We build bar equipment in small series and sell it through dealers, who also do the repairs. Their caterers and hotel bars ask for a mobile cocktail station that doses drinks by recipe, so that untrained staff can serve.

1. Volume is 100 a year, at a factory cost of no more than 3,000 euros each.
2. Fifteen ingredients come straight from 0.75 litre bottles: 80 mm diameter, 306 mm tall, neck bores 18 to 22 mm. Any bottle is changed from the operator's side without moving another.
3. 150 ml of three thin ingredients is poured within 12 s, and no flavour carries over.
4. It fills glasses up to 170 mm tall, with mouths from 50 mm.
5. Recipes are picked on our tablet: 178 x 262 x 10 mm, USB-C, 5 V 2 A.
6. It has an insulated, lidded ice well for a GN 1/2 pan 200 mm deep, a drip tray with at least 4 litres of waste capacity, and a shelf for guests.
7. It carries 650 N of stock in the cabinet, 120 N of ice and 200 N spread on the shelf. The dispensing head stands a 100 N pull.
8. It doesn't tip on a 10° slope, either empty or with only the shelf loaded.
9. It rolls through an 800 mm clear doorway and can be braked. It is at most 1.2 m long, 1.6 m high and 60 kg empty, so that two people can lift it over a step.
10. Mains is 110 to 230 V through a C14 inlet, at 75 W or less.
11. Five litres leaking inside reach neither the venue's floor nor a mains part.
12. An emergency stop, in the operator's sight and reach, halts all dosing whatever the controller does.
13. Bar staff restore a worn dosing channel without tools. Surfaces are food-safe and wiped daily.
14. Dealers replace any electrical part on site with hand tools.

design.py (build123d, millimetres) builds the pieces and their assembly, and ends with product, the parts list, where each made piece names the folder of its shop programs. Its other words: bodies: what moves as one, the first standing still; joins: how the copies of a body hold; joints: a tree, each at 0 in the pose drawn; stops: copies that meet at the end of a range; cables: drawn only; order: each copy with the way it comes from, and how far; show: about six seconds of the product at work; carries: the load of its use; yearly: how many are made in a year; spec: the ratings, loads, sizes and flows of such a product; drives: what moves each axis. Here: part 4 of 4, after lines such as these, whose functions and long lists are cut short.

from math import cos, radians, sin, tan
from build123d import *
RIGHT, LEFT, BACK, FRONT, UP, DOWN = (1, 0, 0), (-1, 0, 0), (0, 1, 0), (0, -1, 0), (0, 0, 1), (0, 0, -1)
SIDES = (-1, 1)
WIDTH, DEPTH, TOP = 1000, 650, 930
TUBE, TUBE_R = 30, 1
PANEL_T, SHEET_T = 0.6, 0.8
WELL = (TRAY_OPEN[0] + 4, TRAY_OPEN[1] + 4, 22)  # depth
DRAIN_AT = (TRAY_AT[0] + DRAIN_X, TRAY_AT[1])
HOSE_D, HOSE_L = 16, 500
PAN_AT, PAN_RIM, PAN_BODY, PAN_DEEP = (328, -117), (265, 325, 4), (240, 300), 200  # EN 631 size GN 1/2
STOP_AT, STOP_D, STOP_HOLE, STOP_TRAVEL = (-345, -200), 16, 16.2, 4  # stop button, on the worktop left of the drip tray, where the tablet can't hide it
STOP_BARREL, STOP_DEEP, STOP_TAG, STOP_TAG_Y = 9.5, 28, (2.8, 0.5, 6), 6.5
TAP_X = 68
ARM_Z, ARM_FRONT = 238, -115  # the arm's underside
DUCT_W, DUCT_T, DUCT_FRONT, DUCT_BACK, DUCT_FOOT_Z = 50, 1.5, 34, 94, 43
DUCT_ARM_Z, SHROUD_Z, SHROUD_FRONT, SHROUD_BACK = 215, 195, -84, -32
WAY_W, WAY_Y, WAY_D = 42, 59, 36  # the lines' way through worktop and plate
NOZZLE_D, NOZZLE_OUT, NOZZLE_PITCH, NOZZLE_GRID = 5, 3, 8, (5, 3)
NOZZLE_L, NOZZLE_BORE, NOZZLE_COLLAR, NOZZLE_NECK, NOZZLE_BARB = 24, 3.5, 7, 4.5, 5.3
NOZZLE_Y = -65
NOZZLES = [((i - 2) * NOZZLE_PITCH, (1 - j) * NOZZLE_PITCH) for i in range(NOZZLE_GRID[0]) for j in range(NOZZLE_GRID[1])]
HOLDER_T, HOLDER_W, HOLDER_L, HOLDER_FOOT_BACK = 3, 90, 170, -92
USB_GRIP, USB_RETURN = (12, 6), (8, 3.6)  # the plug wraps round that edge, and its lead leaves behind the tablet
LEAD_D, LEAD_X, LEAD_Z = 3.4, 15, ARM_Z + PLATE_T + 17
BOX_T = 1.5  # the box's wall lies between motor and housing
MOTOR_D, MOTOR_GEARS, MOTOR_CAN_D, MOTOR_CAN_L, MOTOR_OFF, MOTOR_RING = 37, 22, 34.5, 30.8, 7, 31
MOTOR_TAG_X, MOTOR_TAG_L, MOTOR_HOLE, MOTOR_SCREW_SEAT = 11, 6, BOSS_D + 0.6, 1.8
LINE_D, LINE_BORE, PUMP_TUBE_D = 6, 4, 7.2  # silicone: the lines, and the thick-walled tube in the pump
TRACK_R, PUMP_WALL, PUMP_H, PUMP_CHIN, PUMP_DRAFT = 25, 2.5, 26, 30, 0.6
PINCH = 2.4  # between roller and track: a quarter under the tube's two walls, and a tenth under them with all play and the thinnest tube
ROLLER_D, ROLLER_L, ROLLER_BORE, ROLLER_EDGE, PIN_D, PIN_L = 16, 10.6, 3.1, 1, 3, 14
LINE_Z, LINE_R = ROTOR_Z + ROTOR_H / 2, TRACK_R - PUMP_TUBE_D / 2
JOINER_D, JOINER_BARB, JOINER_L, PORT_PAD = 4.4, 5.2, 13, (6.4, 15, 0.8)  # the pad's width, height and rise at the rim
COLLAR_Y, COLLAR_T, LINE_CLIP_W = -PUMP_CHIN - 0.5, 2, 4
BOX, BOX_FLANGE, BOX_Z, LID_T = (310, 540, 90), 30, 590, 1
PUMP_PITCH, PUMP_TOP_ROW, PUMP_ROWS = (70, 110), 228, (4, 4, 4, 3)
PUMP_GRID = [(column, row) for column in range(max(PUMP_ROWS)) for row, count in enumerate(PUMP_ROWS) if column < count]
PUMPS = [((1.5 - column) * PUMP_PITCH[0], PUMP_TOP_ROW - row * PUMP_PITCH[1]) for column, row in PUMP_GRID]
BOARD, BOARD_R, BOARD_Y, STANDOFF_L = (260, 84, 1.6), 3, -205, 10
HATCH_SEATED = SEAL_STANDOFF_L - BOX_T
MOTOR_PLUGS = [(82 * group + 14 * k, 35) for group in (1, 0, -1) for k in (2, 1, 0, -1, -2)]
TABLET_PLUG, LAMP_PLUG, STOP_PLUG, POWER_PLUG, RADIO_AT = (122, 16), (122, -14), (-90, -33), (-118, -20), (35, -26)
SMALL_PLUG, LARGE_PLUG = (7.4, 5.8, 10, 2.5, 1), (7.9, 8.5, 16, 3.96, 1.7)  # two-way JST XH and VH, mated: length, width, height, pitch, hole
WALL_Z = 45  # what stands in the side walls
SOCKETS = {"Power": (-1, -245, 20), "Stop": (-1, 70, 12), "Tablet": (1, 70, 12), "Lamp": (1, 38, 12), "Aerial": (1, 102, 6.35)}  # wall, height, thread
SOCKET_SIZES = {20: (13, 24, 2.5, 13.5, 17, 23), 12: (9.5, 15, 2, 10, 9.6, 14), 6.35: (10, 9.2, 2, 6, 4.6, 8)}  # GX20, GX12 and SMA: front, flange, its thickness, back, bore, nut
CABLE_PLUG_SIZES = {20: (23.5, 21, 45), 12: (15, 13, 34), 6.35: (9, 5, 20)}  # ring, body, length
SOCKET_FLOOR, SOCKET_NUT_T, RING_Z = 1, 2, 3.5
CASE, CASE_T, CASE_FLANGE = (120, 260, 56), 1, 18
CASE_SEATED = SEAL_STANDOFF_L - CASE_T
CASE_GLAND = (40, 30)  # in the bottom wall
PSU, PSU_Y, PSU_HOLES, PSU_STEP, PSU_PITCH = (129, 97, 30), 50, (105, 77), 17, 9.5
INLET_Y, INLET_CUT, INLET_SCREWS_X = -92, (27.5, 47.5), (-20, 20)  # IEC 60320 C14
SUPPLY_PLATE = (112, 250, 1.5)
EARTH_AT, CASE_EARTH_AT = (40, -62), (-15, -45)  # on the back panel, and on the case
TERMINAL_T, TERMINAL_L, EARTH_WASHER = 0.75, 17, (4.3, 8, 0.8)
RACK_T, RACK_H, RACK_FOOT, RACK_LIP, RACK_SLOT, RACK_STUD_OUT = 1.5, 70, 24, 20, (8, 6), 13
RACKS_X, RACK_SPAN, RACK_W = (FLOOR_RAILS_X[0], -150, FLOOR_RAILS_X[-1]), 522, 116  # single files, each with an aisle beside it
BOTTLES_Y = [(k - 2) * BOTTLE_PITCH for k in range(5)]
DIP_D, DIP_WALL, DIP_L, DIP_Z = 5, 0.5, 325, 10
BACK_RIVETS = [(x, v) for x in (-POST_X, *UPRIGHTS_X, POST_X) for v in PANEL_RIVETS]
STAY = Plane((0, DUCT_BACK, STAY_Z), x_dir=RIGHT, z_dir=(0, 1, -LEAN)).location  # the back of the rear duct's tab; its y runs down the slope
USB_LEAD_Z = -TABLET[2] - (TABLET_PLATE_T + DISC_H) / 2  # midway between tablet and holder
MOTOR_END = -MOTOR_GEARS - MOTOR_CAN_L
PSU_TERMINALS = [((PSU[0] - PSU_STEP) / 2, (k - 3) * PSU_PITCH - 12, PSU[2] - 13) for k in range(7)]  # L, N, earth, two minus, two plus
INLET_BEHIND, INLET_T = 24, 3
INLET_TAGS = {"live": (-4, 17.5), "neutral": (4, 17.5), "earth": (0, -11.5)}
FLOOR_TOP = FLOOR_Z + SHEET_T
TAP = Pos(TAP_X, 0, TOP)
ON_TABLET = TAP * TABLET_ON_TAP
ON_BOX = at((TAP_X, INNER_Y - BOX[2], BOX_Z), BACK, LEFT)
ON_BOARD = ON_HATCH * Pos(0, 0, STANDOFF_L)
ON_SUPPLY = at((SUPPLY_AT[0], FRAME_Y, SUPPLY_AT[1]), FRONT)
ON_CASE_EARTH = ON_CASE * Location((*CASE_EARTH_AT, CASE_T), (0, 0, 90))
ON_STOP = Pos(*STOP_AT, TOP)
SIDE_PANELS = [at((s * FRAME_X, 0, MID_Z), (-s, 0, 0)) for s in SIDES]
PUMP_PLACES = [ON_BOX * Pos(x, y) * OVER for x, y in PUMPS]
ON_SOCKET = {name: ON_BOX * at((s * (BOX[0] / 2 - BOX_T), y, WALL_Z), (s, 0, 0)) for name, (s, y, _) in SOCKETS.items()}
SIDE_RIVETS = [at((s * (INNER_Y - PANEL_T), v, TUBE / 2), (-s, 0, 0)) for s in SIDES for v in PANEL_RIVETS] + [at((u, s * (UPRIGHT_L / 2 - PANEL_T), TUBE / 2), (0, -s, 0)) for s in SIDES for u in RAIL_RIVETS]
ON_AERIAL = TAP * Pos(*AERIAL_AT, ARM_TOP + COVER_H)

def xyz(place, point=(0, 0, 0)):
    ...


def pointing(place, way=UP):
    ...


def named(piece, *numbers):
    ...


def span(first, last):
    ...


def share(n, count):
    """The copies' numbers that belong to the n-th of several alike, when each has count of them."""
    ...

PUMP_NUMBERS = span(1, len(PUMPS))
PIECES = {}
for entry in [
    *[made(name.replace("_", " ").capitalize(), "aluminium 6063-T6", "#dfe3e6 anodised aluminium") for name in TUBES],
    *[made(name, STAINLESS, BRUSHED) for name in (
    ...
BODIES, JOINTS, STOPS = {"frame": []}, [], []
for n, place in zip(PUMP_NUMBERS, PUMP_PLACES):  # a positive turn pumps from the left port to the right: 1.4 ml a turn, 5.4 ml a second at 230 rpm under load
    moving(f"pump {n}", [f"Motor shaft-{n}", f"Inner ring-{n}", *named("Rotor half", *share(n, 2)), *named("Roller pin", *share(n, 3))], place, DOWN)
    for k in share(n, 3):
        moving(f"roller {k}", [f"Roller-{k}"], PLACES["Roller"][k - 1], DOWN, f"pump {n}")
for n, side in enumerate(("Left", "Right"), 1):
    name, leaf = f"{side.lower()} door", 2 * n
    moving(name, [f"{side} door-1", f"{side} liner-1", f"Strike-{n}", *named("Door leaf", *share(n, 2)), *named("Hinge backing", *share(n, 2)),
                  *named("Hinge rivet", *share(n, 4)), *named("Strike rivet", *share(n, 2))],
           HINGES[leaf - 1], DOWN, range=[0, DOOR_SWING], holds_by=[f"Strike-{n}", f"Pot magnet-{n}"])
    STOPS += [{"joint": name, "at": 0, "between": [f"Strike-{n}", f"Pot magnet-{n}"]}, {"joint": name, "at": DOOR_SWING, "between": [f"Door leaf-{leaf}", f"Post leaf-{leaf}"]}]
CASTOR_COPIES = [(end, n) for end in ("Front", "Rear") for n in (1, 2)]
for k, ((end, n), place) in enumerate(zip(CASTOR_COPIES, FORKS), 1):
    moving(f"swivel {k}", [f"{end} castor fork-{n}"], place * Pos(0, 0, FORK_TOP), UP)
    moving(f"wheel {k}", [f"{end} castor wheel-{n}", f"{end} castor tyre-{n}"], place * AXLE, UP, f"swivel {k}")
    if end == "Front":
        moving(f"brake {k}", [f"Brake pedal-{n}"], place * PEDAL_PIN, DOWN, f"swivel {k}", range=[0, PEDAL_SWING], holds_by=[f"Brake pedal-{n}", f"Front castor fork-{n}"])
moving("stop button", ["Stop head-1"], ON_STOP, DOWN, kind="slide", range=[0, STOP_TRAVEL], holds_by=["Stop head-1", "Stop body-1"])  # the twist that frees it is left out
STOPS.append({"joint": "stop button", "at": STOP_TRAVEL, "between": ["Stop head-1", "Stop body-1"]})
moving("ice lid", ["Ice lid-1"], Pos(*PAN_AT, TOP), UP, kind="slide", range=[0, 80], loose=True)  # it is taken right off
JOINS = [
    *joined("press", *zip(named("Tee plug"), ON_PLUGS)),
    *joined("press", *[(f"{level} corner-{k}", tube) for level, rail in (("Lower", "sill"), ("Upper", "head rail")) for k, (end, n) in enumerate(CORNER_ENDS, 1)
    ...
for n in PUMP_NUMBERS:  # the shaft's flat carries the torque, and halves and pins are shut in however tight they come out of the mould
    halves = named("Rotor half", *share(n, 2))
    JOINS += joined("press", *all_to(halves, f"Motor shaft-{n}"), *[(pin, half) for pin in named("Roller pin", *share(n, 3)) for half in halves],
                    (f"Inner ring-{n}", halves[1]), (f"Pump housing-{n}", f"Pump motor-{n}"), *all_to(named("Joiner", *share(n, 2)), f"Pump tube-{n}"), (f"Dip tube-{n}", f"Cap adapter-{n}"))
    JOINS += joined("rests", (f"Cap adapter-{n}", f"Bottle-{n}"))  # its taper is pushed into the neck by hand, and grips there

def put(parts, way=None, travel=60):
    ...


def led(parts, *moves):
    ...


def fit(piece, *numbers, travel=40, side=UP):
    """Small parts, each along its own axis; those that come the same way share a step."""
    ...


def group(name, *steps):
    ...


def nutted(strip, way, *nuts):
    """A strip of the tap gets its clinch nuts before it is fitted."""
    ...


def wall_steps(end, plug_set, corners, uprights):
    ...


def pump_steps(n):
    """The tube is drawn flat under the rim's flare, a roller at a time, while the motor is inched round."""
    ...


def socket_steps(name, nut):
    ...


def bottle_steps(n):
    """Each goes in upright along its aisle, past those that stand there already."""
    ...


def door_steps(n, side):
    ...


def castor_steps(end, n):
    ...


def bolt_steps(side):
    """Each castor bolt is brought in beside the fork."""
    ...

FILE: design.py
TO_TABLET = pointing(ON_TABLET)
SIDE_RIVET_COUNT = len(SIDE_PANELS) * len(SIDE_RIVETS)
ORDER = [step for steps in [
    wall_steps("Front", 0, (1, 2), ["Middle post-1"]), put("@Front frame"),
    put([*named("Side sill", 1, 2), *named("Side head rail", 1, 2), *named("Floor rail", 1, 2, 3, 4), *named("Top cross rail", 1, 2)], BACK),
    wall_steps("Rear", 2, (4, 3), named("Rear upright", 1, 2)), put("@Rear frame", BACK),
    fit("Castor rivet nut"), fit("Hinge rivet nut"), fit("Box rivet nut"),
    *[castor_steps(end, n) for end, n in CASTOR_COPIES], *[bolt_steps(side) for side in SIDES],
    group("floor", put("Floor tray-1"), fit("Weld stud", *span(12, 19))), led("@floor", (0, 0, 5), (WIDTH, 0, 0)),
    put("Tap bearer-1", UP), group("catch", put("Catch plate-1"), fit("Pot magnet"), fit("Small nut", 1, 2)), put("@catch", BACK), fit("Plate rivet"), fit("Catch rivet"),

    group("dosing unit", put("Pump box-1"), fit("Pump stud", side=DOWN), fit("Hatch standoff", side=DOWN),
          *[socket_steps(name, nut) for name, nut in zip(SOCKETS, ["Power socket nut-1", *named("Socket nut"), "Aerial socket nut-1"])],
          *[pump_steps(n) for n in PUMP_NUMBERS], fit("Pump nut"), fit("Line clip", travel=15),
          group("hatch", put("Board hatch-1"), fit("Standoff", side=DOWN),
                group("board", put("Control board-1"), fit("Small plug"), put(["Power plug-1", "Tablet plug-1", "Stop plug-1"], BACK)), put("@board", BACK), fit("Short screw", *span(1, 8))),
          put("Hatch gasket-1", FRONT), put("@hatch", FRONT, 80), fit("Hatch screw"),
          group("box back", put("Box lid-1"), fit("Clinch nut")), put("@box back", BACK), fit("Short screw", *span(9, 12))),
    led("@dosing unit", (0, -20, 0), (WIDTH * 0.7, 0, 0)), fit("Box bolt"),
    put("Side panel-1", LEFT), put("Side panel-2", RIGHT), fit("Panel rivet", *span(1, SIDE_RIVET_COUNT)),
    group("back", put("Back panel-1"), fit("Weld stud", 7), fit("Earth terminal", 1), fit("Earth terminal", 2), fit("Small nut", 3),
          put("Supply plate-1", FRONT), put("Power supply-1", FRONT), fit("Supply screw"), put("Mains inlet-1", BACK), fit("Inlet screw"), fit("Inlet nut"),
          group("case", put("Supply case-1"), fit("Case standoff", side=DOWN), put("Earth stud-1", FRONT), put("Earth washer-1", BACK), fit("Earth terminal", 3), fit("Small nut", 4),
                put("Cable gland-1", DOWN, 40), put("Gland nut-1", UP, 40)),
          put("Case gasket-1", FRONT), put("@case", FRONT, 80), fit("Short screw", *span(13, 20))),
    put("@back", BACK, 80), fit("Panel rivet", *span(SIDE_RIVET_COUNT + 1, SIDE_RIVET_COUNT + len(BACK_RIVETS))),

    group("top", put("Worktop-1"), fit("Weld stud", *span(8, 11)), put(["Stop body-1", "Stop head-1"], UP), put("Stop nut-1", DOWN), put("Stop contacts-1", DOWN),
          group("shelf", put("Shelf-1"), put("Shelf end-1", LEFT), put("Shelf end-2", RIGHT), fit("Sheet rivet"), fit("Weld stud", *span(1, 6))),
          put("@shelf", UP), fit("Stud washer", *span(1, 6)), fit("Stud nut", *span(1, 6))),
    put("@top", UP), fit("Stud washer", *span(7, 10)), fit("Stud nut", *span(7, 10)),
    led([*named("Bottle rack", 1, 2, 3), "Can holder-1"], (0, 0, 20), (0, -DEPTH, 0)), led(named("Rack nut"), (0, 0, RACK_H + 20), (0, -DEPTH, 0)),
    led("Waste can-1", (0, 0, RACK_H + 10), (0, -400, 0)),
    group("tray", put("Tray well-1"), put("Tray rim-1", UP), put("Drain-1", DOWN), put("Drain hose-1", DOWN), put("Hose clip-1", DOWN, HOSE_L)), put("@tray", UP, HOSE_L + 50),
    put("Tap gasket-1", UP), fit("Foot spacer"), fit("Duct spacer"),
    group("tap", put("Tap plate-1"), fit("Tap stud", side=DOWN), fit("Stay stud", side=DOWN),
          group("rear duct", put("Rear duct back-1"), fit("Duct nut", 5, 6, 7, 8), put("Rear duct side-1", LEFT), put("Rear duct side-2", RIGHT)),
          put("@rear duct", pointing(STAY), 80), fit("Small nut", 5, 6, travel=20),
          group("duct", put("Duct side-1"), nutted("Shroud front-1", RIGHT, 1, 2), nutted("Duct front-1", RIGHT, 11, 12), nutted("Duct back-1", RIGHT, 3, 4), put("Duct side-2", RIGHT),
                group("lamp", put("Diffuser-1"), put("LED strip-1", BACK)), led("@lamp", (0, 10, 0), (0, 0, 200))),
          put("@duct", FRONT, 220), nutted("Cover bracket-1", UP, 9), nutted("Cover bracket-2", UP, 10), fit("Long screw"),
          group("nozzles", put("Nozzle block-1"), fit("Nozzle")), put("@nozzles", DOWN), fit("Block screw"),
          group("cover", put("Top cover-1"), put("Aerial-1", UP), fit("Large nut", 5), put("Grommet-1", FRONT), [{"put": ["Cable tie-1"], "in_place": "tied"}]),
          put("@cover", UP), fit("Short screw", 21, 22),
          group("holder", put("Tablet holder-1"), fit("Tablet magnet")), put("@holder", FRONT, 120), fit("Holder screw")),
    put("@tap", UP, 160), led(named("Large nut", 1, 2, 3, 4) + named("Duct screw"), (0, 0, -60), (70, 0, 0), (0, -DEPTH, 0)),
    *[put(f"{name} lead plug-1", pointing(ON_SOCKET[name]), 20) for name in SOCKETS],
    led("Pan jacket-1", (0, 0, -TUBE - 10), (0, -400, 0)), put("Ice pan-1", UP, PAN_DEEP + 10),
    *[bottle_steps(n) for n in PUMP_NUMBERS],
    door_steps(1, "Left"), door_steps(2, "Right"),
    put("Grate-1", UP), put("Ice lid-1", UP),
    group("tablet", put(["Tablet-1", "Tablet screen-1"]), put("Tablet plate-1", [-v for v in TO_TABLET])), put("@tablet", TO_TABLET), put("Charging plug-1", pointing(ON_TABLET, FRONT), 30),
] for step in steps]


# ---------------------------------------------------------------- lines and wiring
# Mains, 110 to 230 V, 1.2 A at most, by a loose cord: inlet with a slow 3.15 A fuse and a two-pole switch, brown and blue to the power supply.
# Earth: from the inlet to its own stud on the back panel, and from there to the power supply and to a stud in the supply case.
# 12 V, 8.5 A from the power supply, 4.5 A drawn at most: red and black by the power socket to the board's power plug and its 7.5 A fuse.
# Stop button, 1 NC, 12 V, 35 mA: by the stop socket it feeds the coil of the board's 10 A relay, whose contact feeds all bridges. Pressed, or with its lead off, it cuts every pump
# whatever the controller does; controller, lamp and tablet stay on. The controller reads it, and starts nothing again until the tablet tells it to.
# Pump motors 1 to 15, 12 V, 0.7 A running and 2 A stalled: each has a DRV8871 bridge with both inputs of its own, a plug and a red and a black wire. Five run at a time at most,
# forward or back, started one after the other, each from 6 V and gradually up. Doses are timed, and calibrated for each ingredient; syrups run at a third of the speed. No encoders, no brakes.
# 5 V, 2 A from the board's converter: four-way tablet plug and socket, USB lead up the tap, charging plug. The tablet gives its orders by radio to the aerial just behind it,
# whose coaxial lead runs down the tap to the aerial socket.
# Tap lights, 12 V, 0.12 A: switched by the board, two-way lamp plug and socket, two-core lead up the tap. 3.3 V, 0.3 A: on the board only, for the controller.
# The 30 liquid lines are silicone tubes, 4 x 6, pushed over the barbs and dip tubes, and clipped at each pump's outlet; they stand among the cables
# Wires to the board and to the supply case, and the lines to the nozzles, are cut 150 longer than drawn, so that hatch, case and nozzle block can be drawn out
def stretch(place, *points):
    return [["frame", xyz(place, point), pointing(place, way)] for point, way in points]


def cable(d, finish, *stretches):
    return {"d": d, "finish": finish, "through": [point for some in stretches for point in some]}


LINE_BEND, LINE_PACKED, PORT_Y = 20, 7, COLLAR_Y - JOINER_L
ARCH_Z = SHROUD_Z - NOZZLE_OUT + NOZZLE_L + 1
BOARD_TOP = STANDOFF_L + BOARD[2] - HATCH_SEATED - LID_T
DIP_TOP, BIGHT, BIGHT_STEP, BIGHT_RISE, BIGHT_Y = FLOOR_TOP + DIP_Z + DIP_L, 30, 45, 8, 70
DRAWN_BY = (1, 5, 9, 2, 6, 3, 7, 4, 8, 12, 13, 14, 15, 10, 11)  # each bottle's pump


def delivery_line(n):
    """It turns up into the lane between two columns of pumps, where it leaves their covers free."""
    place, (_, level), (x, y) = PUMP_PLACES[n], PUMP_GRID[n], NOZZLES[n]
    port, up = Vector(LINE_R, PORT_Y, LINE_Z), Vector(PUMP_PITCH[0] / 2, PORT_Y, LINE_Z + 2 * LINE_BEND + LINE_PACKED * level)
    lane, arch = x * LINE_PACKED / NOZZLE_PITCH, LINE_BEND + NOZZLE_PITCH - y
    rise, drop = WAY_Y + 3 - y, NOZZLE_Y + y
    climb = [(up + (0, level * PUMP_PITCH[1]), BACK)] if level else []
    return cable(LINE_D, "white rubber",
                 stretch(place, ((LINE_R, COLLAR_Y - COLLAR_T, LINE_Z), FRONT), (port, FRONT), ((port + up) / 2 - (0, (up - port).length / 2), (up - port).normalized()), (up, BACK), *climb),
                 stretch(TAP, ((lane, rise, -25), UP), ((lane, rise, ARCH_Z), UP), ((lane, rise - arch, ARCH_Z + arch), FRONT), ((lane, drop + arch, ARCH_Z + arch), FRONT),
                         ((x, drop, ARCH_Z), DOWN), ((x, drop, ARCH_Z - 1), DOWN)))


def suction_line(n):
    """It runs forward beside its rack and back in a bight, which is long enough for the bottle to come out of the door with its dip tube in."""
    place, (rack_number, k) = PUMP_PLACES[n], divmod(DRAWN_BY.index(n + 1), len(BOTTLES_Y))
    x, y, arch = RACKS_X[rack_number], BOTTLES_Y[k], 2 * LINE_BEND + BIGHT_RISE * k
    inward, z, turn = 1 if x < TAP_X else -1, DIP_TOP + LINE_BEND + arch, BOTTLES_Y[0] + (k - 1) * BIGHT_STEP
    out, lane = (place * Pos(-LINE_R, PORT_Y - LINE_BEND, LINE_Z + 60)).position, Vector(x + 2 * BIGHT * inward, BIGHT_Y - BIGHT_RISE * k, z)
    way = Vector(lane.X - out.X, 0, lane.Z - out.Z)
    over = [((out + lane) / 2, way.normalized())] if way.length > 4 * BIGHT else []
    return cable(LINE_D, "white rubber",
                 stretch(place, ((-LINE_R, PORT_Y, LINE_Z), FRONT), ((-LINE_R, PORT_Y - LINE_BEND, LINE_Z + LINE_BEND), UP)),
                 stretch(Pos(), (out, FRONT), *over, (lane - (0, 0 if over else 2 * BIGHT), FRONT), ((lane.X, turn, z), FRONT), ((x + BIGHT * inward, turn - BIGHT, z), (-inward, 0, 0)),
                         ((x, turn, z), BACK), ((x, y - arch, z), BACK), ((x, y, z - arch), DOWN), ((x, y, DIP_TOP), DOWN)))


def motor_wire(n, side):
    (x, y), level, (u, v) = PUMPS[n], PUMP_GRID[n][1], MOTOR_PLUGS[n]
    tag, deep, pin = MOTOR_TAG_L - MOTOR_END + BOX_T, 84 - 3 * level, u + side * SMALL_PLUG[3] / 2
    start, top = (x + side * MOTOR_TAG_X, y - MOTOR_OFF), BOARD_TOP + SMALL_PLUG[2]
    return cable(1.6, "red plastic" if side < 0 else "black plastic",
                 stretch(ON_BOX, ((*start, tag), UP), ((start[0], start[1] - 12, deep), FRONT), ((pin, BOARD_Y + v + 20, deep), FRONT),
                         ((pin, BOARD_Y + v, deep - 20), DOWN), ((pin, BOARD_Y + v, top), DOWN)))


def terminal(k):
    x, y, z = PSU_TERMINALS[k]
    return y, PSU_Y - x - 2, z + SUPPLY_PLATE[2]


def mains_wire(core, k, finish):
    (x, y), end = INLET_TAGS[core], terminal(k)
    tag = INLET_BEHIND + 8 - PANEL_T
    return cable(2.2, finish, stretch(ON_SUPPLY, ((-x, INLET_Y + y, tag), UP), ((-x, INLET_Y + y + 12, tag + 12), BACK), ((end[0], end[1] - 12, end[2]), BACK), (end, BACK)))


def plug_tail(name, aside=0, out=0):
    """Where a lead leaves its plug, or a point further out, in the pump box's terms."""
    s, y, d = SOCKETS[name]
    return s * (BOX[0] / 2 - BOX_T + SOCKET_FLOOR + CABLE_PLUG_SIZES[d][2] + out), y, WALL_Z + aside


def socket_back(name, aside=0):
    s, y, d = SOCKETS[name]
    return s * (BOX[0] / 2 - BOX_T - SOCKET_SIZES[d][3]), y, WALL_Z + aside


def plug_top(plug, size, pin=0):
    return plug[0] + pin * size[3], BOARD_Y + plug[1], BOARD_TOP + size[2]


def low_volt_wires(k, side, finish):
    """From the power supply to its plug, and from the socket to the board."""
    start, x, z, aside = terminal(k), -CASE_GLAND[0] + 1.4 * side, CASE_SEATED + CASE[2] - CASE_GLAND[1], 1.4 * side
    return [cable(2.6, finish, stretch(ON_SUPPLY, (start, FRONT), ((start[0], start[1] - 10, start[2]), FRONT), ((x, -CASE[1] / 2 + 40, z), FRONT), ((x, -CASE[1] / 2 - 24, z), FRONT)),
                  stretch(ON_BOX, (plug_tail("Power", aside, 5), RIGHT), (plug_tail("Power", aside), RIGHT))),
            cable(2.6, finish, stretch(ON_BOX, (socket_back("Power", 3 * side), RIGHT), (plug_top(POWER_PLUG, LARGE_PLUG, -side / 2), DOWN)))]


def inner_lead(name, aside=0):
    """From a socket down the lane between the motors and the box's wall."""
    s, (x, y, z) = SOCKETS[name][0], socket_back(name, aside)
    return stretch(ON_BOX, ((x, y, z), (-s, 0, 0)), ((x - 12 * s, y - 12, z), FRONT), ((x - 12 * s, BOARD_Y + 60, z), FRONT))


def stop_wires(side):
    """The button's lead runs over the pump box, and then forward below the worktop."""
    (x, y, z), tag = plug_tail("Stop", side), -STOP_DEEP - STOP_TAG[2]
    high, turn = TOP + tag - 22 - BOX_Z, TAP_X - STOP_AT[0]
    return [cable(1.6, "yellow plastic", stretch(ON_BOX, ((x, y, z), LEFT), ((x - 15, y + 15, z), BACK), ((x - 15, high - 34, z), BACK),
                                                 ((x + 19, high, z), RIGHT), ((turn - 40, high, z), RIGHT), ((turn + side, high, 5), DOWN)),
                  stretch(ON_STOP, ((-side, 40 + side * STOP_TAG_Y, tag - 22), FRONT), ((0, side * STOP_TAG_Y, tag), UP))),
            cable(1.6, "yellow plastic", inner_lead("Stop", side), stretch(ON_BOX, (plug_top(STOP_PLUG, SMALL_PLUG, side), DOWN)))]


def tap_lead(name, out):
    """From its plug up beside the pump box, and forward to below the tap."""
    x, y, z = plug_tail(name, out=out)
    return stretch(ON_BOX, (plug_tail(name), RIGHT), ((x, y + out, z), BACK), ((x, 180, z), BACK), ((x, 200 + out / 2, 0), DOWN), ((x, 200 + out / 2, -100), DOWN), ((120, 200 + out / 2, -156), LEFT))


def up_the_tap(x):
    return stretch(TAP, ((x, LEAD_Y, -25), UP), ((x, LEAD_Y, ARM_Z), UP), ((x, LEAD_Y - 27, LEAD_Z), FRONT), ((x, SHROUD_BACK, LEAD_Z), FRONT))


LEAD_Y, LEAD_LANE, LEAD_WRAP, COAX_D, EARTH_GREEN = WAY_Y - 13, 18.6, 33, 1.8, "#8cb830 plastic"
CABLES = [
    *[delivery_line(n) for n in range(len(PUMPS))],
    *[suction_line(n) for n in range(len(PUMPS))],
    *[motor_wire(n, side) for n in range(len(PUMPS)) for side in SIDES],
    mains_wire("live", 0, "brown plastic"),
    mains_wire("neutral", 1, "blue plastic"),
    cable(2.2, EARTH_GREEN, stretch(ON_SUPPLY, ((0, INLET_Y + INLET_TAGS["earth"][1], INLET_BEHIND + 8 - PANEL_T), UP), ((15, INLET_Y - 14, 46), RIGHT),
                                    ((EARTH_AT[0], INLET_Y - 10, 22), DOWN), ((EARTH_AT[0], EARTH_AT[1] - TERMINAL_L, 3.5), BACK))),
    cable(2.2, EARTH_GREEN, stretch(ON_SUPPLY, ((EARTH_AT[0] - 1.1, EARTH_AT[1] + TERMINAL_L, 4), BACK), ((25, -32, 8), LEFT), ((-5, -28, 9), LEFT), (terminal(2), BACK))),
    cable(2.2, EARTH_GREEN, stretch(ON_SUPPLY, ((EARTH_AT[0] + 1.1, EARTH_AT[1] + TERMINAL_L, 4), BACK), ((44, -24, 25), UP), ((28, -14, 48), LEFT)), stretch(ON_CASE_EARTH, ((TERMINAL_L, 0, 3), LEFT))),
    *low_volt_wires(3, -1, "black plastic"),
    *low_volt_wires(5, 1, "red plastic"),
    *[wire for side in SIDES for wire in stop_wires(side)],
    cable(LEAD_D, "black rubber", inner_lead("Tablet", -2), stretch(ON_BOX, (plug_top(TABLET_PLUG, SMALL_PLUG), DOWN))),
    cable(LEAD_D, "black rubber", tap_lead("Tablet", 20), up_the_tap(LEAD_LANE),
          stretch(TAP, ((LEAD_X, SHROUD_FRONT + 10, LEAD_Z), FRONT), ((LEAD_X, SHROUD_FRONT - 3, LEAD_Z), FRONT), ((LEAD_X + 12, SHROUD_FRONT - 15, LEAD_Z), RIGHT), ((HOLDER_W / 2, SHROUD_FRONT - 15, LEAD_Z), RIGHT)),
          stretch(ON_TABLET, ((HOLDER_W / 2 + 14, LEAD_WRAP, USB_LEAD_Z - 14), UP), ((HOLDER_W / 2, LEAD_WRAP, USB_LEAD_Z), LEFT), ((LEAD_WRAP - USB_RETURN[0], LEAD_WRAP, USB_LEAD_Z), LEFT),
                  ((0, USB_RETURN[0], USB_LEAD_Z), FRONT))),
    cable(LEAD_D, "black rubber", inner_lead("Lamp", 2), stretch(ON_BOX, (plug_top(LAMP_PLUG, SMALL_PLUG), DOWN))),
    cable(LEAD_D, "black rubber", tap_lead("Lamp", 32), stretch(TAP, ((0, LEAD_Y, -25), UP), ((0, LEAD_Y, 45), UP), ((0, DUCT_FRONT + 7, 70), UP))),
    cable(COAX_D, "grey plastic", inner_lead("Aerial"), stretch(ON_BOARD, ((RADIO_AT[0] + 25, RADIO_AT[1], 28), LEFT), ((*RADIO_AT, BOARD[2] + 3), DOWN))),
    cable(COAX_D, "grey plastic", tap_lead("Aerial", 22), up_the_tap(-LEAD_LANE), stretch(ON_AERIAL, ((-3, 7, -15), (0.4, -0.9, 0)), ((0, 0, -8), UP))),
]


def pouring(numbers, turns, seconds):
    """The rollers idle on their pins and roll along the pinched tube."""
    rolled = round(-360 * turns * (TRACK_R - PINCH) / (ROLLER_D / 2))
    return {"move": {f"pump {n}": 360 * turns for n in numbers} | {f"roller {k}": rolled for n in numbers for k in share(n, 3)}, "seconds": seconds, "steady": True}


product = {
    "name": "Mobile automatic cocktail station",
    "yearly": 100,
    "pieces": PIECES,
    "bodies": BODIES,
    "joins": JOINS,
    "joints": JOINTS,
    "stops": STOPS,
    "drives": [{"joint": f"pump {n}", "by": [f"Pump motor-{n}", f"Motor shaft-{n}"], "rated": 0.12, "peak": 0.4, "speed": 1800} for n in PUMP_NUMBERS],  # the bridges' 1.9 A limit the peak
    "cables": CABLES,
    "order": ORDER,
    "show": [
        {"move": {"left door": 150, "right door": 150, "ice lid": 80}, "seconds": 1.2},
        {"light": True, "seconds": 0.2},
        *[pouring(PUMP_NUMBERS[k::3], 4, 1.2) for k in range(3)],
        {"move": {"left door": 0, "right door": 0, "ice lid": 0}, "seconds": 1.2},
    ],
    "carries": [{"on": ["Floor tray-1"], "newtons": 650}, {"on": ["Ice pan-1"], "newtons": 120}, {"on": ["Shelf-1"], "newtons": 200}],
    "spec": {"size": [None, DEPTH, 1410], "grams": 50000, "volts": 230, "watts": 75,  # 1000 wide without the castors, which swing out
             "flows": [{"of": "water", "bar": 0, "in": [*DRAIN_AT, TOP - WELL[2] - 2], "out": [*DRAIN_AT, TOP - WELL[2] - HOSE_L], "bore": 8}]},
}
